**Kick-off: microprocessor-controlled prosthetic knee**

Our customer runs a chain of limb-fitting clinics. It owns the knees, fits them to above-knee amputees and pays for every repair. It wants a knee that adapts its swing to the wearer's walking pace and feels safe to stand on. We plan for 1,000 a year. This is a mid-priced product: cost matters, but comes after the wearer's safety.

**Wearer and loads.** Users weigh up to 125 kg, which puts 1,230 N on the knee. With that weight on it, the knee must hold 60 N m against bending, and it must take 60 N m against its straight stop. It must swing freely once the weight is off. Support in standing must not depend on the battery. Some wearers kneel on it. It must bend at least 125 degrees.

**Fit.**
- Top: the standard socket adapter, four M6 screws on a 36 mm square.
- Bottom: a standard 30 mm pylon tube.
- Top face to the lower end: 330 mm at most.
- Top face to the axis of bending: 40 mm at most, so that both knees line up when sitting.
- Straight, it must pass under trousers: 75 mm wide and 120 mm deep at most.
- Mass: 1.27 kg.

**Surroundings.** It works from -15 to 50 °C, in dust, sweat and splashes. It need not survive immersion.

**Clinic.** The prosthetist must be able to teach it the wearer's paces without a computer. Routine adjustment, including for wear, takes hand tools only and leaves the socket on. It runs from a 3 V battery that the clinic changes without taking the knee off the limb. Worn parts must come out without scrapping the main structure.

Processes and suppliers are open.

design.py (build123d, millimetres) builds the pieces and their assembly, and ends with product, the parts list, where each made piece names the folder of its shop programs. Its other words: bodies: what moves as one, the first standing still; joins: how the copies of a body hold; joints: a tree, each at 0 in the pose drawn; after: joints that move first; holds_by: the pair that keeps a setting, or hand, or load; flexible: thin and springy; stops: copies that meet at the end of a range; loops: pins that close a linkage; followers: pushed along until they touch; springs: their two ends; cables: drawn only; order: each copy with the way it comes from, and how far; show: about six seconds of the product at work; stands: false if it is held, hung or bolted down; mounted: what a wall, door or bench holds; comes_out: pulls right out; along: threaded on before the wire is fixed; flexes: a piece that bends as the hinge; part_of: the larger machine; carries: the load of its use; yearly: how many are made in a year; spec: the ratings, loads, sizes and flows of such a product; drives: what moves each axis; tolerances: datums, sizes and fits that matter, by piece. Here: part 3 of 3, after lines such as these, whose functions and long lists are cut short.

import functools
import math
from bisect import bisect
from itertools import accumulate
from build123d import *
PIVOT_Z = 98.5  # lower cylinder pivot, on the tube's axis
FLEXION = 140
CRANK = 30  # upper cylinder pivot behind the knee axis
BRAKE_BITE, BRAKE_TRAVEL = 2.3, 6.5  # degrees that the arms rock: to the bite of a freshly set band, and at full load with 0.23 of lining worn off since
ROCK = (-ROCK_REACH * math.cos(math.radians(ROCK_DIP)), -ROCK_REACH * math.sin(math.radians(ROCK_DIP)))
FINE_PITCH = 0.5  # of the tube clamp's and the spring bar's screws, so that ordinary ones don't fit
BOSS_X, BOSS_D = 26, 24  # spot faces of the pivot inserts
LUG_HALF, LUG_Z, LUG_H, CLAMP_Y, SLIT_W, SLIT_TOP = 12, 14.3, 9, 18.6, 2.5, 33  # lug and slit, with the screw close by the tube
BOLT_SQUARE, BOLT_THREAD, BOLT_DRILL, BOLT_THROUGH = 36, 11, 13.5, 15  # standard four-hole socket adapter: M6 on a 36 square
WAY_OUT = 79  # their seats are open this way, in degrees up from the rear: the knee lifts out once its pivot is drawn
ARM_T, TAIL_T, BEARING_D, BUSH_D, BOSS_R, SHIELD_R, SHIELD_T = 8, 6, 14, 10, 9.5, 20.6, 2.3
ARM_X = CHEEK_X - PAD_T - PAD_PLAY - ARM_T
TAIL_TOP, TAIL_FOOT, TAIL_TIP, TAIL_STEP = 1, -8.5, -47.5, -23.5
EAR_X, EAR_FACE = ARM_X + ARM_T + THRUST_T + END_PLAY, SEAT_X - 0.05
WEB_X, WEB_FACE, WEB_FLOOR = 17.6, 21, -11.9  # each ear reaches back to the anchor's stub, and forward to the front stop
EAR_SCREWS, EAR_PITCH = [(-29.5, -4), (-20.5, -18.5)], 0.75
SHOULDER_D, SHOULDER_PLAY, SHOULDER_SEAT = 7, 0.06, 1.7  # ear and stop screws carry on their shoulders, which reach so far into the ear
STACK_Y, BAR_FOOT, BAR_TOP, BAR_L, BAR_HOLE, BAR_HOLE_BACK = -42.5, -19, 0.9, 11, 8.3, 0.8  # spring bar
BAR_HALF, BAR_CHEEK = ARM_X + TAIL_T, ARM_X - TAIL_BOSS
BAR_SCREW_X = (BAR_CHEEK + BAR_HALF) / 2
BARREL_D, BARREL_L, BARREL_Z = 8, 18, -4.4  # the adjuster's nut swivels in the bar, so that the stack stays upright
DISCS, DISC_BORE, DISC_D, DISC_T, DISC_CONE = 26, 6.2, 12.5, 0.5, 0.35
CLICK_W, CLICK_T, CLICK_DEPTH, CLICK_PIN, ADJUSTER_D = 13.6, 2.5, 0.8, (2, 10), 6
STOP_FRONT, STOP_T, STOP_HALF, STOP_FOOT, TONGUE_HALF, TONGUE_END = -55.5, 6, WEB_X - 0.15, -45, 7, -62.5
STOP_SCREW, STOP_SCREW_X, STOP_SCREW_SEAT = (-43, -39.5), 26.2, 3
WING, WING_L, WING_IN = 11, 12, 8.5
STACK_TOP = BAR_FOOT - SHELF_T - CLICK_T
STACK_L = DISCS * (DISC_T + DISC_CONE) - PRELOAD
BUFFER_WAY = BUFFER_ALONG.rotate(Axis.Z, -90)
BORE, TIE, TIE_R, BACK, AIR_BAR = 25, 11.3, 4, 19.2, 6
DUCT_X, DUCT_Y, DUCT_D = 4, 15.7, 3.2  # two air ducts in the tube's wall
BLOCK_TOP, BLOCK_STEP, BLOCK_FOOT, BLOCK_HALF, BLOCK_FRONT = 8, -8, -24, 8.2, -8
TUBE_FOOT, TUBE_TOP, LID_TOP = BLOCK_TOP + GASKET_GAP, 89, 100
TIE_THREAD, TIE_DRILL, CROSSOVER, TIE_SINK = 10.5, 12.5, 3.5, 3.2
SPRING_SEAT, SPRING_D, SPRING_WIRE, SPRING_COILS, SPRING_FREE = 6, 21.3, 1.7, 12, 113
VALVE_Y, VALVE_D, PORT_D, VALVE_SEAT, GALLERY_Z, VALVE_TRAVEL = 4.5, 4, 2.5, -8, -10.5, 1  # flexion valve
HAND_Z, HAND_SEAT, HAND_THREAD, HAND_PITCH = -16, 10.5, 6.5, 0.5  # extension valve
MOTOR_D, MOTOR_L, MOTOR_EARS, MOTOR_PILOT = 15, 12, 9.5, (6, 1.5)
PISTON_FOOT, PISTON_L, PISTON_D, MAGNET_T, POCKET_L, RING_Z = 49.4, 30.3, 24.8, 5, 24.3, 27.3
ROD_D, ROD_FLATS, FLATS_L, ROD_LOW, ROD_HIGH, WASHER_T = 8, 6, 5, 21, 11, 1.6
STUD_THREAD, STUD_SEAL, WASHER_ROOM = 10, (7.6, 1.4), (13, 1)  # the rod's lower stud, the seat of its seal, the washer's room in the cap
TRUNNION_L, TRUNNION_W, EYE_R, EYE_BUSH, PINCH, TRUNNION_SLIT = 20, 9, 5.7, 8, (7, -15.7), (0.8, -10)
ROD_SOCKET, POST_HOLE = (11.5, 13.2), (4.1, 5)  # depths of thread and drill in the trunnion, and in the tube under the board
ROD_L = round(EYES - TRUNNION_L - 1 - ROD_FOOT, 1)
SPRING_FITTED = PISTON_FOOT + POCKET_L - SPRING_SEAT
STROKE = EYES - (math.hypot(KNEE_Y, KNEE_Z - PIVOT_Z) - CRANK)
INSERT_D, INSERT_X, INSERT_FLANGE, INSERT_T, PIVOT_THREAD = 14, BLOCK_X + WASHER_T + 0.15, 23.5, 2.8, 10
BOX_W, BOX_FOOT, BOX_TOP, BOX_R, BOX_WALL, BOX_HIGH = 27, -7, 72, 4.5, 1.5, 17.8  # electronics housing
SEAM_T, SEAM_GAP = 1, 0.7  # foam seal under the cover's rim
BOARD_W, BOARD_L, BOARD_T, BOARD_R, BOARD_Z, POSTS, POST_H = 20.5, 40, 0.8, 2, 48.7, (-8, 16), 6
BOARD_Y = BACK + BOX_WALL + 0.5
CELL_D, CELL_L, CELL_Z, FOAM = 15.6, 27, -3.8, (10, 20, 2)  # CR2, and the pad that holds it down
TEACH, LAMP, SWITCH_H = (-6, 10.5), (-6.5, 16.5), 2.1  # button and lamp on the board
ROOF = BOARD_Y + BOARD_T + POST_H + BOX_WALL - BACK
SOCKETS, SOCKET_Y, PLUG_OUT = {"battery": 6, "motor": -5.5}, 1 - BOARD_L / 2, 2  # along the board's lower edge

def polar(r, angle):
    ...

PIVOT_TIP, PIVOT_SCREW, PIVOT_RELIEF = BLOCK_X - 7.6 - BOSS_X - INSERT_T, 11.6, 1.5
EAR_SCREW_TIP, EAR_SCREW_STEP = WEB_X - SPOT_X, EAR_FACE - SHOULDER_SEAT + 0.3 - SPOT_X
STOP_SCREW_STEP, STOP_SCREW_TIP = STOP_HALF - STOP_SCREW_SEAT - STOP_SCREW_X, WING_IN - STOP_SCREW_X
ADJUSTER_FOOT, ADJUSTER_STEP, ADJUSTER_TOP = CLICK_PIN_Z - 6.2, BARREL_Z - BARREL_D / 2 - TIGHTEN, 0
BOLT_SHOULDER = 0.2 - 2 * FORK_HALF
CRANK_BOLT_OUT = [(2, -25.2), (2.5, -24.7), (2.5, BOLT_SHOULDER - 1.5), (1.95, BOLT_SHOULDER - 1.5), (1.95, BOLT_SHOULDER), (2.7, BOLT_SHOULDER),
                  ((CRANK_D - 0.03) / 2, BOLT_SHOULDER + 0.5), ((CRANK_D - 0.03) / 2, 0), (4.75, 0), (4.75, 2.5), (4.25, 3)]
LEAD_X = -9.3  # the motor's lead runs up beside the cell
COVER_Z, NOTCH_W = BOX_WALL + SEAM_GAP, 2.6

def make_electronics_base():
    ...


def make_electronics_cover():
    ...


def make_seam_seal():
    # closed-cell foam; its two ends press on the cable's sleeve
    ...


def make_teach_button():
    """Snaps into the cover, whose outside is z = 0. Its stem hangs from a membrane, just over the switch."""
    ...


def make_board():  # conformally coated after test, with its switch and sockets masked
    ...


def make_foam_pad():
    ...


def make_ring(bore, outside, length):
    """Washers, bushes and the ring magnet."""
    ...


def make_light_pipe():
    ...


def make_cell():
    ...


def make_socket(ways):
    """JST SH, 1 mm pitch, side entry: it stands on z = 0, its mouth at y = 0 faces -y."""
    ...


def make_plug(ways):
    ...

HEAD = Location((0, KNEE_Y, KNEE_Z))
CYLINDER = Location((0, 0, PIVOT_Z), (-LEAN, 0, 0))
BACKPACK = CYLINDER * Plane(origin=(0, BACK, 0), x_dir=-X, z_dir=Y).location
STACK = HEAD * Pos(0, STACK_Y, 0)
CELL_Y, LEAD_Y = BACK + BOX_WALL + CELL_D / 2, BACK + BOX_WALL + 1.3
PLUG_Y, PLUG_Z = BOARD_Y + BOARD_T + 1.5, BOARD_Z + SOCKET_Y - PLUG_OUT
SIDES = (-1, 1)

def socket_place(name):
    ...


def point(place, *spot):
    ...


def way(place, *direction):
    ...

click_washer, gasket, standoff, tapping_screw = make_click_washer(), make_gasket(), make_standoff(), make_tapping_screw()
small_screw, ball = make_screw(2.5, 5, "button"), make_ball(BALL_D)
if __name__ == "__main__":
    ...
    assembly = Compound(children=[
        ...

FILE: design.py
        BACKPACK * make_electronics_base(),  # Electronics base-1
        BACKPACK * Pos(0, BOARD_Z, BOARD_Y - BACK) * make_board(),  # Controller board-1
        *[BACKPACK * Pos(0, BOARD_Z + z, BOARD_Y - BACK + BOARD_T) * standoff for z in POSTS],  # Standoff
        CYLINDER * Pos(0, CELL_Y, CELL_Z) * make_cell(),  # Battery-1
        CYLINDER * Pos(-LEAD_X - 1, LEAD_Y, BOX_FOOT - 1) * make_ring(1.5, 3, 5),  # Cable sleeve-1
        BACKPACK * Pos(0, CELL_Z + CELL_L / 2, BOX_HIGH + SEAM_GAP) * make_foam_pad(),  # Battery pad-1
        BACKPACK * Pos(0, 0, BOX_WALL - (SEAM_T - SEAM_GAP) / 2) * make_seam_seal(),  # Seam seal-1
        BACKPACK * Pos(0, 0, COVER_Z) * make_electronics_cover(),  # Electronics cover-1
        BACKPACK * Pos(TEACH[0], BOARD_Z + TEACH[1], ROOF) * make_teach_button(),  # Teach button-1
        BACKPACK * Pos(LAMP[0], BOARD_Z + LAMP[1], ROOF) * make_light_pipe(),  # Light pipe-1
        *[BACKPACK * Pos(0, BOARD_Z + z, ROOF) * small_screw for z in POSTS],  # Cover screw
        socket_place("battery") * make_socket(2),  # Battery socket-1
        socket_place("battery") * make_plug(2),  # Battery plug-1
        socket_place("motor") * make_socket(4),  # Motor socket-1
        socket_place("motor") * make_plug(4),  # Motor plug-1
    ])


def made(folder, material, finish, **more):
    return {"folder": folder, "material": material, "finish": finish, **more}


def thread(male, d, pitch, start, end):
    return {"male": male, "d": d, "pitch": pitch, "from": list(start), "to": list(end)}


def copies(name, count):
    return [f"{name}-{k + 1}" for k in range(count)]


def put(names, way=None, travel=40, **more):
    return {"put": [names] if isinstance(names, str) else names, **({"from": list(way), "travel": travel} if way else {}), **more}


def lead(d, finish, *stations):
    return {"d": d, "finish": finish, "through": [["cylinder", point(CYLINDER, *spot), way(CYLINDER, *heading)] for spot, heading in stations]}


LEFT, RIGHT, UP, DOWN, FRONT, REAR = (-1, 0, 0), (1, 0, 0), (0, 0, 1), (0, 0, -1), (0, -1, 0), (0, 1, 0)
ROD_UP, ROD_DOWN, ROD_FRONT, ROD_REAR = (way(CYLINDER, *w) for w in (UP, DOWN, FRONT, REAR))
BLACK, STEEL, BLACK_STEEL, ALLOY = "black anodised", "stainless steel", "blackened steel", "aluminium 7075-T6"
STEPPER = "captive linear stepper actuator 15 mm with lead screw, two-phase, 3 V 0.15 A, 0.02 mm a step, 7 N"
BUSH = {"material": "mild steel strip with sintered bronze and PTFE lining", "finish": "tin-plated steel"}
DOWEL = {"material": "hardened steel, 60 HRC", "finish": "bright steel"}
NYLON = {"material": "PA6", "finish": "white plastic"}
NITRILE = {"material": "rubber NBR", "finish": "black rubber"}

product = {
    "name": "Microprocessor prosthetic knee with weight-activated brake",
    "yearly": 1000,
    "pieces": {
        "Carrier": made("carrier", "PPS-GF40", "#1d1d1f plastic"),
        "Tube clamp": made("tube_clamp", ALLOY, BLACK, threads=[thread(False, 5, FINE_PITCH, (SLIT_W / 2, CLAMP_Y, LUG_Z), (LUG_HALF, CLAMP_Y, LUG_Z))]),
        "Kneecap": made("kneecap", "PA6", "#19191b plastic"),
        "Pivot insert": made("pivot_insert", "stainless steel 303", STEEL, threads=[thread(False, PIVOT_THREAD, 1, (0, 0, INSERT_T), (0, 0, INSERT_X - BOSS_X))]),
        "Pivot pin": made("pivot_pin", "stainless steel 303", STEEL, threads=[thread(True, PIVOT_THREAD, 1, (0, 0, -PIVOT_RELIEF), (0, 0, -PIVOT_SCREW))]),
        "Left ear": made("left_ear", "alloy steel 42CrMo4", BLACK_STEEL, threads=[thread(False, 6, EAR_PITCH, (SHOULDER_SEAT - EAR_FACE, *s), (-WEB_X, *s)) for s in EAR_SCREWS]),
        "Right ear": made("right_ear", "alloy steel 42CrMo4", BLACK_STEEL, threads=[thread(False, 6, EAR_PITCH, (EAR_FACE - SHOULDER_SEAT, *s), (WEB_X, *s)) for s in EAR_SCREWS]),
        "Ear screw": made("ear_screw", "alloy steel 42CrMo4", "brass", threads=[thread(True, 6, EAR_PITCH, (0, 0, EAR_SCREW_STEP - 1.1), (0, 0, EAR_SCREW_TIP))]),
        "Stop screw with thread lock": made("stop_screw", "alloy steel 42CrMo4", BLACK_STEEL, threads=[thread(True, 5, 0.8, (0, 0, STOP_SCREW_STEP - 1.1), (0, 0, STOP_SCREW_TIP))]),
        "Brake anchor": made("brake_anchor", "stainless steel 420", STEEL),
        "Brake pivot": made("brake_pivot", "stainless steel 420", STEEL),
        "Front stop": made("front_stop", ALLOY, BLACK,
                           threads=[thread(False, 5, 0.8, (s * (STOP_HALF - STOP_SCREW_SEAT), *STOP_SCREW), (s * WING_IN, *STOP_SCREW)) for s in SIDES]),
        "Stop pad": made("stop_pad", "TPU", "black rubber"),
        "Flexion pad": made("flexion_pad", "TPU", "black rubber"),
        "Left brake arm": made("left_brake_arm", "alloy steel 42CrMo4", BLACK_STEEL,
                               threads=[thread(False, 4, FINE_PITCH, (-BAR_SCREW_X, STACK_Y, TAIL_FOOT), (-BAR_SCREW_X, STACK_Y, TAIL_TOP))]),
        "Right brake arm": made("right_brake_arm", "alloy steel 42CrMo4", BLACK_STEEL,
                                threads=[thread(False, 4, FINE_PITCH, (BAR_SCREW_X, STACK_Y, TAIL_FOOT), (BAR_SCREW_X, STACK_Y, TAIL_TOP))]),
        "Brake band": made("brake_band", "stainless spring steel 301", STEEL, flexible=True),
        "Heel shoe": made("heel_shoe", "stainless steel 420", STEEL),
        "Toe shoe": made("toe_shoe", ALLOY, BLACK),
        "Spring bar": made("spring_bar", ALLOY, BLACK),
        "Barrel nut": made("barrel_nut", "brass C360", "brass", threads=[thread(False, 5, 0.8, (-BARREL_D / 2, 0, 0), (BARREL_D / 2, 0, 0))]),
        "Click adjuster": made("click_adjuster", "stainless steel 303", STEEL, threads=[thread(True, 5, 0.8, (0, 0, ADJUSTER_STEP + 1.1), (0, 0, ADJUSTER_TOP))]),
        "Click washer": made("click_washer", "stainless steel 420", STEEL),
        "Chassis": made("chassis", ALLOY, BLACK),
        "Drum liner": made("drum_liner", "stainless steel 420", STEEL),
        "Side plate": made("side_plate", ALLOY, BLACK),
        "Spindle": made("spindle", "stainless steel 420", STEEL),
        "Shin stop": made("shin_stop", "PET", "black plastic"),
        "Arm thrust washer": made("arm_thrust_washer", "PET", "black plastic"),

        "Trunnion bolt": made("trunnion_bolt", "stainless steel 303", STEEL, threads=[thread(True, 5, 0.8, (0, 0, BOLT_SHOULDER - 1.5), (0, 0, CRANK_BOLT_OUT[0][1]))]),
        "Valve block": made("valve_block", "aluminium 6061-T6", BLACK,
                            threads=[thread(False, 5, HAND_PITCH, (-DUCT_X, BLOCK_FRONT, HAND_Z), (-DUCT_X, BLOCK_FRONT + HAND_THREAD, HAND_Z))]),
        "Cylinder tube": made("cylinder_tube", "aluminium 6063-T6", BLACK),
        "Cylinder cap": made("cylinder_cap", "aluminium 6061-T6", BLACK),
        "Cylinder gasket": made("cylinder_gasket", "rubber NBR", "black rubber"),
        "Assist spring": made("assist_spring", "spring steel", "steel"),
        "Extension needle": made("extension_needle", "stainless steel 303", STEEL, threads=[thread(True, 5, HAND_PITCH, (0, 0, -12), (0, 0, -17.6))]),
        "Flexion needle": made("flexion_needle", "stainless steel 303", STEEL),
        "Piston": made("piston", "acetal (POM)", "white plastic"),
        "Piston rod": made("piston_rod", "stainless steel 303", STEEL,
                           threads=[thread(True, 6, 1, (0, 0, STUD_THREAD - ROD_LOW), (0, 0, -ROD_LOW)), thread(True, 6, 1, (0, 0, ROD_L + 1.5), (0, 0, ROD_L + ROD_HIGH))]),
        "Trunnion": made("trunnion", ALLOY, BLACK, threads=[thread(False, 6, 1, (0, 0, -TRUNNION_L), (0, 0, ROD_SOCKET[0] - TRUNNION_L))]),
        "Electronics base": made("electronics_base", "ABS", "black plastic"),
        "Electronics cover": made("electronics_cover", "ABS", "black plastic"),
        "Seam seal": made("seam_seal", "foam", "black foam"),
        "Teach button": made("teach_button", "silicone", "black rubber"),
        "Controller board": made("controller_board", "FR4", "green"),
        "Clamp screw": {"bought": "socket head cap screw M5 x 0.5 x 20, fine thread, class 12.9, made to order", "material": "alloy steel 42CrMo4", "finish": BLACK_STEEL,
                        "grams": 5, "threads": [thread(True, 5, FINE_PITCH, (0, 0, 0), (0, 0, -20))]},  # tightened to 9.5 N m, with low-strength threadlocker
        "Kneecap screw": {"bought": "TAPPING 2.9x9.5", "finish": STEEL},
        "Lower thrust washer": {"bought": "NYLON M8"},
        "Pivot screw with thread lock": {"bought": "ISO10642 M5x12", "finish": STEEL},
        "Lock screw with thread lock": {"bought": "ISO7380 M5x8", "finish": BLACK_STEEL},
        "Stop dowel": {"bought": "hardened dowel pin 3 m6 x 10, steel, ISO 8734", **DOWEL, "grams": 0.55},
        "Plate dowel": {"bought": "hardened dowel pin 5 m6 x 16, steel, ISO 8734", **DOWEL, "grams": 2.45},
        "Click pin": {"bought": "hardened dowel pin 2 m6 x 10, steel, ISO 8734", **DOWEL, "grams": 0.25},
        "Front washer": {"bought": "ISO7089 M6", "finish": BLACK_STEEL},
        "Front screw": {"bought": "ISO7380 M6x10", "finish": BLACK_STEEL},
        "Knee bush": {"bought": "wrapped composite bush 12 x 14 x 8", **BUSH, "grams": 2.45},
        "Brake lining": {"bought": "moulded friction lining strip 1.5 thick, aramid fibre in phenolic resin, asbestos-free, holding-brake grade: friction 0.38 to 0.45, 15 MPa static",
                         "material": "friction material", "finish": "#6b4a2f plastic", "grams": 4.7, "flexible": True},
        "Heel roller": {"bought": "needle roller 5 x 21.8, ISO 3096, stainless steel 440C, hardened and ground", "material": "hardened stainless steel, 58 HRC", "finish": STEEL, "grams": 3.3},
        "Drum plug with thread seal": {"bought": "ISO4026 M5x5", "finish": STEEL},  # by a nylon patch; the take-up's key fits it
        "Arm bush": {"bought": "wrapped composite bush 8 x 10 x 8", **BUSH, "grams": 1.7},
        "Bar screw with thread lock": {"bought": "socket head cap screw M4 x 0.5 x 16, fine thread, class 10.9, made to order", "material": "alloy steel 42CrMo4", "finish": BLACK_STEEL,
                                       "grams": 2.7, "threads": [thread(True, 4, FINE_PITCH, (0, 0, 0), (0, 0, -16))]},  # black zinc flake; tightened to 4 N m
        "Disc spring stack": {"bought": f"{DISCS} disc springs DIN 2093 B, 12.5 x 6.2 x 0.5, 293 N, stacked alternately", "material": "spring steel 51CrV4",
                              "finish": "phosphated, dark grey", "grams": 9.5, "flexible": True},
        "Plate screw with thread lock": {"bought": "ISO10642 M4x20", "finish": BLACK_STEEL},
        "Spindle dowel": {"bought": "ISO2338 2x4"},
        "Spindle screw with thread lock": {"bought": "ISO10642 M6x12", "finish": STEEL},
        "Trunnion nut": {"bought": "ISO7040 M5", "finish": STEEL},  # tightened only 1 N m over its running torque, so that the trunnion swings freely in the fork
        "Upper thrust washer": {"bought": "acetal thrust washer 6.1 x 11 x 0.5", "material": "acetal (POM)", "finish": "black plastic", "grams": 0.05},
        "Block screw": {"bought": "ISO4762 M3x25", "finish": STEEL},
        "Cap screw": {"bought": "ISO4762 M3x16", "finish": STEEL},
        "Cylinder bush": {"bought": "wrapped composite bush 8 x 10 x 8", **BUSH, "grams": 1.7},
        "Rod seal": {"bought": "ORING 8x1.2", **NITRILE},
        "Check valve ball": {"bought": "BALL 4", "finish": STEEL},
        "Gallery plug with thread seal": {"bought": "ISO4026 M3x4", "finish": STEEL},
        "Needle seal": {"bought": "ORING 2.2x1", **NITRILE},
        "Valve stepper": {"bought": STEPPER, "material": "steel", "finish": "zinc steel", "grams": 11},
        "Valve stepper plunger": {"bought": STEPPER, "material": "stainless steel", "finish": STEEL, "grams": 0.7, "threads": [thread(True, 2, 0.4, (0, 0, 0), (0, 0, 3))]},
        "Stepper screw": {"bought": "ISO4762 M2x5", "finish": STEEL},
        "Piston seal": {"bought": "double-acting pneumatic lip seal 25 x 18 x 2.4, low friction, 10 bar", **NITRILE, "grams": 0.55},
        "Piston magnet": {"bought": "ring magnet 20 x 10 x 5, magnetised along, neodymium", "material": "neodymium magnet", "finish": "nickel", "grams": 8.84},
        "Piston washer": {"bought": "ISO7089 M6", "finish": STEEL},
        "Trunnion bush": {"bought": "wrapped composite bush 6 x 8 x 6", **BUSH, "grams": 1},
        "Trunnion clamp screw": {"bought": "ISO4762 M3x8", "finish": STEEL},
        "Standoff": {"bought": "hexagon standoff M2.5 x 6, male and female, brass", "material": "brass", "finish": "nickel", "grams": 0.9,
                     "threads": [thread(True, 2.5, 0.45, (0, 0, 0), (0, 0, -6)), thread(False, 2.5, 0.45, (0, 0, POST_H), (0, 0, POST_H - 4.5))]},
        "Battery": {"bought": "lithium cell CR2, 3 V, 0.85 Ah, not rechargeable, sleeved, with leads and keyed plug", "material": "steel", "finish": "blue plastic", "grams": 12},
        "Take-up screw with thread lock": {"bought": "ISO4026 M5x8", "finish": STEEL},  # by a nylon patch, so that it can be set again
        "Light pipe": {"bought": "panel light pipe 2 x 6, clear", "material": "PC", "finish": "clear", "grams": 0.03},
        "Piston nut": {"bought": "ISO7040 M6", "finish": STEEL},
        "Stud seal": {"bought": "ORING 6x1", **NITRILE},
        "Cable sleeve": {"bought": "rubber cable sleeve 1.5 x 3 x 5", **NITRILE, "grams": 0.03},
        "Battery pad": {"bought": "self-adhesive foam pad 20 x 10 x 2", "material": "foam", "finish": "black foam", "grams": 0.05},
        "Battery socket": {"bought": "JST SH socket SM02B-SRSS-TB, 2 ways, 1 A", **NYLON, "grams": 0.06},
        "Battery plug": {"bought": "JST SH keyed plug SHR-02V-S-B, 2 ways, 1 A", **NYLON, "grams": 0.03},
        "Motor socket": {"bought": "JST SH socket SM04B-SRSS-TB, 4 ways, 1 A", **NYLON, "grams": 0.09},
        "Motor plug": {"bought": "JST SH keyed plug SHR-04V-S-B, 4 ways, 1 A", **NYLON, "grams": 0.05},
        "Cover screw": {"bought": "ISO7380 M2.5x5", "finish": STEEL},
    },
    "bodies": {
        "shin": ["Carrier-1"],
        "brake arms": ["Left brake arm-1", "Right brake arm-1", *copies("Knee bush", 2), *copies("Arm bush", 2), *copies("Arm thrust washer", 2), "Spring bar-1", "Flexion pad-1",
                       *copies("Bar screw with thread lock", 2), "Brake band-1", "Brake lining-1", "Toe shoe-1", "Take-up screw with thread lock-1"],
        "heel shoe": ["Heel shoe-1"],
        "adjuster": ["Barrel nut-1", "Click adjuster-1", "Click pin-1", "Click washer-2"],
        "chassis": ["Chassis-1", "Drum liner-1", "Drum plug with thread seal-1", "Side plate-1", *copies("Plate dowel", 2), *copies("Plate screw with thread lock", 2), "Spindle dowel-1", "Spindle-1",
                    *copies("Spindle screw with thread lock", 2), *copies("Shin stop", 2), "Trunnion bolt-1", "Trunnion nut-1", *copies("Upper thrust washer", 2)],
        "cylinder": ["Valve block-1", "Cylinder tube-1", "Cylinder cap-1", *copies("Cylinder gasket", 2), *copies("Block screw", 4), *copies("Cap screw", 4), *copies("Cylinder bush", 3),
                     "Rod seal-1", "Assist spring-1", *copies("Check valve ball", 2), "Gallery plug with thread seal-1", "Valve stepper-1", *copies("Stepper screw", 2), "Electronics base-1",
                     "Controller board-1", *copies("Standoff", 2), "Battery-1", "Electronics cover-1", *copies("Cover screw", 2),
                     "Battery socket-1", "Battery plug-1", "Motor socket-1", "Motor plug-1", "Cable sleeve-1", "Battery pad-1", "Seam seal-1", "Teach button-1", "Light pipe-1"],
        "piston": ["Piston-1", "Piston seal-1", "Piston magnet-1", "Piston washer-1", "Stud seal-1", "Piston nut-1", "Piston rod-1", "Trunnion-1", "Trunnion bush-1", "Trunnion clamp screw-1"],
        "flexion needle": ["Flexion needle-1", "Needle seal-2", "Valve stepper plunger-1"],
        "extension needle": ["Extension needle-1", "Needle seal-1"],
    },
    "joins": [
        ["Tube clamp-1", "Carrier-1", "glue"], *[[name, "Carrier-1", "glue"] for name in copies("Pivot insert", 2)],
        ["Left ear-1", "Carrier-1", "glue"], ["Right ear-1", "Carrier-1", "glue"], ["Drum liner-1", "Chassis-1", "glue"],
        ["Arm thrust washer-1", "Left brake arm-1", "glue"], ["Arm thrust washer-2", "Right brake arm-1", "glue"],
        ["Stop pad-1", "Front stop-1", "glue"], ["Flexion pad-1", "Spring bar-1", "glue"], *[[name, "Front stop-1", "press"] for name in copies("Stop dowel", 2)],
        ["Knee bush-1", "Left brake arm-1", "press"], ["Knee bush-2", "Right brake arm-1", "press"], ["Arm bush-1", "Left brake arm-1", "press"], ["Arm bush-2", "Right brake arm-1", "press"],
        *[[name, "Brake band-1", "glue"] for name in ("Brake lining-1", "Toe shoe-1", "Heel shoe-1")], ["Click pin-1", "Click adjuster-1", "press"],
        *[[name, "Chassis-1", "press"] for name in copies("Plate dowel", 2)], ["Teach button-1", "Electronics cover-1", "snap"], ["Light pipe-1", "Electronics cover-1", "glue"],
        ["Spindle dowel-1", "Side plate-1", "press"], ["Shin stop-1", "Side plate-1", "glue"], ["Shin stop-2", "Chassis-1", "glue"],
        ["Cylinder bush-1", "Valve block-1", "press"], ["Cylinder bush-2", "Valve block-1", "press"], ["Cylinder bush-3", "Cylinder cap-1", "press"],
        ["Trunnion bush-1", "Trunnion-1", "press"], ["Battery pad-1", "Electronics cover-1", "glue"], *[[f"{name} socket-1", "Controller board-1", "solder"] for name in ("Battery", "Motor")],
        *[[f"{name} plug-1", f"{name} socket-1", "press"] for name in ("Battery", "Motor")],  # the plugs push in and pull out by hand
    ],
    "joints": [
        {"name": "brake", "type": "hinge", "on": "shin", "moves": "brake arms", "at": point(HEAD, 0, *ROCK), "axis": LEFT, "range": [0, BRAKE_TRAVEL]},
        {"name": "band spread", "type": "hinge", "on": "brake arms", "moves": "heel shoe", "at": point(HEAD, 0, 0, 0), "axis": RIGHT, "range": [0, BRAKE_TRAVEL], "flexes": "Brake band-1"},
        {"name": "nut swivel", "type": "hinge", "on": "brake arms", "moves": "adjuster", "at": point(STACK, 0, 0, BARREL_Z), "axis": RIGHT, "range": [0, BRAKE_TRAVEL + 0.5]},
        {"name": "knee", "type": "hinge", "on": "brake arms", "moves": "chassis", "at": point(HEAD, 0, 0, 0), "axis": LEFT, "range": [0, FLEXION], "after": {"brake": 0},
         "holds_by": "load"},
        {"name": "lower pivot", "type": "hinge", "on": "shin", "moves": "cylinder", "at": [0, 0, PIVOT_Z], "axis": RIGHT, "range": [-0.5, 19]},
        {"name": "stroke", "type": "slide", "on": "cylinder", "moves": "piston", "at": point(CYLINDER, 0, 0, LID_TOP), "axis": ROD_DOWN, "range": [0, round(STROKE + 1.8, 1)]},
        {"name": "flexion valve", "type": "slide", "on": "cylinder", "moves": "flexion needle", "at": point(CYLINDER, DUCT_X, VALVE_Y, BLOCK_FOOT), "axis": ROD_UP,
         "range": [-VALVE_TRAVEL, VALVE_TRAVEL]},
        {"name": "extension valve", "type": "screw", "on": "cylinder", "moves": "extension needle", "at": point(CYLINDER, -DUCT_X, BLOCK_FRONT, HAND_Z), "axis": ROD_REAR,
         "pitch": HAND_PITCH, "range": [-12 * 360, 360], "comes_out": True, "holds_by": ["Needle seal-1", "Valve block-1"]},
    ],
    "loops": [{"between": ["piston", "chassis"], "at": point(HEAD, 0, CRANK, 0), "axis": RIGHT},
              {"between": ["shin", "adjuster"], "type": "slot", "at": point(STACK, 0, 0, STACK_TOP + CLICK_T / 2), "axis": RIGHT, "along": UP}],
    "followers": [{"joint": "band spread", "between": ["Heel shoe-1", "Heel roller-1"], "toward": -1}],
    "stops": [
        {"joint": "knee", "at": 0, "between": ["Chassis-1", "Stop pad-1"]},
        {"joint": "knee", "at": FLEXION, "between": ["Chassis-1", "Flexion pad-1"]},
        {"joint": "brake", "at": 0, "between": ["Spring bar-1", "Front stop-1"]},
    ],
    "springs": [
        {"copy": "Assist spring-1", "from": ["cylinder", point(CYLINDER, 0, 0, SPRING_SEAT)], "to": ["piston", point(CYLINDER, 0, 0, SPRING_SEAT + SPRING_FITTED)]},
        {"copy": "Disc spring stack-1", "from": ["shin", point(STACK, 0, 0, STACK_TOP)], "to": ["adjuster", point(STACK, 0, 0, STACK_TOP - STACK_L)]},
    ],
    # Under weight the drum comes down, and the anchor spreads the band against it by 0.29 a degree, which ends the brake's travel; flexion drags the band tighter.
    # At 60 N m under 1230 N the shoes push with 0.6 and 4.0 kN, the lining bears 10 MPa at most and the drum 150. That takes a friction of 0.3 with a freshly set band,
    # and 0.35 at the end of the travel; the lining has 0.38 to 0.45, and the brake would lock itself only from 0.5.
    # A freshly set band takes 3.4 degrees at that load. Wear shows from outside: take it up once a 0.3 feeler no longer passes between eye and ear under the user's weight.
    # the only driven axis: the stepper sets the flexion needle; the knee itself is moved by its user
    "drives": [{"joint": "flexion valve", "by": ["Valve stepper-1", "Valve stepper plunger-1"], "rated": 5, "peak": 7, "speed": 6}],
    # Rail: 3 V from the CR2 cell, 0.3 A while the stepper moves, some microamps asleep; its two-core lead plugs into J1, behind a fuse and a reverse-polarity switch.
    # Stepper: two phases of 0.15 A from the board's two MOSFET bridges, by a four-core lead on J2. It steps in stance, with no pressure on the needle, holds its place unpowered,
    # and finds home against the needle's seat.
    # Sensor: the Hall switch on the board sees the piston's magnet once a step. Teach button and lamp are on the board. The brake is mechanical: there is no stop circuit.
    "cables": [
        lead(1.5, "black rubber", ((DUCT_X + MOTOR_D / 2 + 1.5, VALVE_Y, BLOCK_FOOT - MOTOR_L / 2), RIGHT), ((17.5, VALVE_Y + 4, BLOCK_FOOT - 1), (0, 0.7, 0.7)),
             ((12, 20, -16), (-0.5, 0.5, 0.7)), ((-LEAD_X - 1, LEAD_Y, BOX_FOOT - 1.5), UP), ((-LEAD_X - 1, LEAD_Y, CELL_Z + 18), UP), ((-SOCKETS["motor"], PLUG_Y, PLUG_Z), UP)),
        lead(0.8, "red rubber", ((1, CELL_Y, CELL_Z + CELL_L - 0.3), LEFT), ((-SOCKETS["battery"] + 0.5, CELL_Y - 3, CELL_Z + CELL_L + 0.5), FRONT),
             ((-SOCKETS["battery"] + 0.5, PLUG_Y, PLUG_Z), UP)),
        lead(0.8, "black rubber", ((-2, CELL_Y, CELL_Z - 0.5), LEFT), ((-9.2, CELL_Y, CELL_Z + 3), UP), ((-9, LEAD_Y + 1, CELL_Z + 20), UP), ((-SOCKETS["battery"] - 0.5, PLUG_Y, PLUG_Z), UP)),
    ],
    "order": [
        put("Tube clamp-1"), put("Carrier-1", UP), put(copies("Lock screw with thread lock", 2), REAR), put("Clamp screw-1", LEFT), put("Pivot insert-1", LEFT), put("Pivot insert-2", RIGHT),
        put("Left ear-1", path=[[5, 0, 0], [0, 0, 90]]), put(["Ear screw-1", "Ear screw-2"], LEFT),  # a dummy pin keeps the two ears in line while the epoxy cures
        put("Right ear-1", path=[[-5, 0, 0], [0, 0, 90]]), put(["Ear screw-3", "Ear screw-4"], RIGHT),
        {"group": "left arm", "steps": [put("Left brake arm-1"), put(["Knee bush-1", "Arm bush-1"], RIGHT), put("Arm thrust washer-1", LEFT)]},
        {"group": "right arm", "steps": [put("Right brake arm-1"), put(["Knee bush-2", "Arm bush-2"], LEFT), put("Arm thrust washer-2", RIGHT)]},
        {"group": "toe", "steps": [put("Toe shoe-1"), put("Take-up screw with thread lock-1", UP)]},
        {"group": "band", "steps": [put("Brake band-1"), put("Brake lining-1", LEFT), put("Heel shoe-1", LEFT), put("@toe", DOWN, 15), put("Brake anchor-1", LEFT, 50),
                                    put("Heel roller-1", LEFT)]},
        {"group": "side plate", "steps": [put("Side plate-1"), put("Spindle dowel-1", DOWN), put("Shin stop-1", RIGHT)]},
        {"group": "spring bar", "steps": [put("Spring bar-1"), put("Barrel nut-1", LEFT), put("Flexion pad-1", (0, -BUFFER_WAY.X, -BUFFER_WAY.Y))]},
        {"group": "front stop", "steps": [put("Front stop-1"), put("Stop pad-1", UP), put("Stop dowel-1", LEFT), put("Stop dowel-2", RIGHT)]},
        {"group": "adjuster", "steps": [put("Click adjuster-1"), put("Click pin-1", LEFT), put("Click washer-2", UP, 50), put("Disc spring stack-1", UP, 50), put("Click washer-1", UP)]},
        {"group": "knee", "steps": [
            put("Chassis-1"), put("Drum liner-1", LEFT, 60), put("Drum plug with thread seal-1", FRONT), put(copies("Plate dowel", 2), LEFT), put("Shin stop-2", LEFT, 60),
            put("@right arm", DOWN), put("@band", LEFT, 60), put("@left arm", LEFT),
            put("Spindle-1", LEFT, 60), put("Spindle screw with thread lock-2", RIGHT), put("@side plate", LEFT), put(copies("Plate screw with thread lock", 2), LEFT),
            put("Spindle screw with thread lock-1", LEFT), put("@spring bar", DOWN), put(copies("Bar screw with thread lock", 2), DOWN),
            put("@front stop", FRONT), put("@adjuster", DOWN, 70)]},
        # ear screws, front screw, pivot pins, the rod's upper stud and the trunnion's clamp screw go in with thread lock
        put("@knee", [0, *(round(v, 4) for v in polar(1, WAY_OUT))], 90), put("Brake pivot-1", LEFT, 70),
        put(["Pivot screw with thread lock-2", "Stop screw with thread lock-2"], RIGHT), put(["Pivot screw with thread lock-1", "Stop screw with thread lock-1"], LEFT),
        put("Front washer-1", FRONT), put("Front screw-1", FRONT),
        {"group": "hand needle", "steps": [put("Extension needle-1"), put("Needle seal-1", ROD_REAR)]},
        {"group": "motor needle", "steps": [put("Flexion needle-1"), put("Needle seal-2", ROD_UP)]},
        {"group": "motor", "steps": [put(["Valve stepper-1", "Valve stepper plunger-1"]), put("@motor needle", ROD_UP)]},
        {"group": "piston", "steps": [put("Piston-1"), put("Piston seal-1", ROD_UP), put("Piston magnet-1", ROD_UP), put("Stud seal-1", ROD_UP), put("Piston washer-1", ROD_UP),
                                      put("Piston rod-1", ROD_UP), put("Piston nut-1", ROD_DOWN)]},
        {"group": "cover", "steps": [put("Electronics cover-1"), put("Battery pad-1", ROD_FRONT), put(["Teach button-1", "Light pipe-1"], ROD_REAR)]},
        {"group": "cap", "steps": [put("Cylinder cap-1"), put("Rod seal-1", ROD_UP), put("Cylinder bush-3", ROD_UP)]},
        {"group": "trunnion", "steps": [put("Trunnion-1"), put("Trunnion bush-1", LEFT)]},
        {"group": "board", "steps": [put("Controller board-1"), put(["Battery socket-1", "Motor socket-1"], ROD_REAR)]},
        {"group": "block", "steps": [
            put("Valve block-1"), put("Cylinder bush-1", LEFT), put("Cylinder bush-2", RIGHT), put("Gallery plug with thread seal-1", ROD_FRONT), put("@hand needle", ROD_FRONT),
            put("Check valve ball-1", ROD_UP), put("Cylinder gasket-1", ROD_UP), put("Assist spring-1", ROD_UP)]},
        {"group": "cylinder", "steps": [
            put("Cylinder tube-1"), put("Check valve ball-2", ROD_UP), put("Cylinder gasket-2", ROD_UP), put("@cap", ROD_UP), put(copies("Cap screw", 4), ROD_UP),
            put("@piston", ROD_DOWN, 160), put("@block", ROD_DOWN, 80), put(copies("Block screw", 4), ROD_DOWN, 50),
            put("@motor", ROD_DOWN), put(copies("Stepper screw", 2), ROD_DOWN), put("@trunnion", ROD_UP),
            put("Electronics base-1", ROD_REAR), put("@board", ROD_REAR), put(copies("Standoff", 2), ROD_REAR), put("Battery-1", ROD_REAR),
            put(["Battery plug-1", "Motor plug-1"], path=[way(CYLINDER, 0, 0, -3.3), way(CYLINDER, 0, 30, 0)]), put("Cable sleeve-1", ROD_REAR),
            put("Seam seal-1", ROD_REAR), put("@cover", ROD_REAR), put(copies("Cover screw", 2), ROD_REAR)]},
        put("@cylinder", path=[way(CYLINDER, 0, 1.5, 28), [0, 80, 0]]), put(copies("Lower thrust washer", 2), path=[[0, 0, 10], [0, 60, 0]]),
        put("Pivot pin-1", LEFT), put("Pivot pin-2", RIGHT), put(copies("Upper thrust washer", 2), REAR), put("Trunnion bolt-1", LEFT), put("Trunnion nut-1", RIGHT),
        put("Trunnion clamp screw-1", LEFT), put("Kneecap-1", FRONT), put(copies("Kneecap screw", 2), REAR, 100),
    ],
    "show": [
        {"move": {"knee": knee, "brake": brake, "flexion valve": valve}, "seconds": seconds}
        for knee, brake, valve, seconds in ((0, BRAKE_BITE, 0, 0.4), (0, 0, 0, 0.4), (65, 0, 0, 0.7), (0, 0, 0, 0.7), (0, BRAKE_BITE, 0.8, 0.5), (0, 0, 0.8, 0.3),
                                            (FLEXION, 0, -VALVE_TRAVEL, 1.6), (0, 0, 0, 1.4))
    ],
    "carries": [{"on": ["Chassis-1"], "newtons": 1230}],  # a user of 125 kg
    "spec": {"grams": 1270, "volts": 3, "celsius": [-15, 50], "mates": [["Chassis-1", f"holes {BOLT_SQUARE}"]],
             "loads": [{"joint": "knee", "newton_metres": 60}, {"in": "Cylinder tube-1", "bar": AIR_BAR}],
             "flows": [{"of": "air", "bar": AIR_BAR, "in": point(CYLINDER, 0, 0, PISTON_FOOT / 2), "out": point(CYLINDER, 0, 1 - BORE / 2, TUBE_TOP - CROSSOVER),
                        "open": {"flexion valve": -VALVE_TRAVEL}}]},
    "tolerances": {  # the widths that set the knee's side play
        "Spring bar": {"general": "ISO 2768-mK", "datums": [[-BAR_CHEEK, STACK_Y + BAR_L / 2, BARREL_Z], [0, STACK_Y - BAR_L / 2, BARREL_Z]],
                       "features": [{"at": [BAR_CHEEK, STACK_Y + BAR_L / 2, BARREL_Z], "place": 0.03}]},
        **{name: {"general": "ISO 2768-mK", "datums": [[s * ARM_X, 0, BOSS_R - 1], [s * (ARM_X + ARM_T / 2), 0, BEARING_D / 2]],
                  "features": [{"at": [s * (ARM_X + ARM_T), 0, BOSS_R - 1], "place": 0.03}, {"at": [s * BAR_CHEEK, STACK_Y, BARREL_Z], "place": 0.03}]}
           for name, s in (("Left brake arm", -1), ("Right brake arm", 1))},
    },
    "stands": False, "mounted": ["Tube clamp-1"], "part_of": "above-knee prosthesis",
}
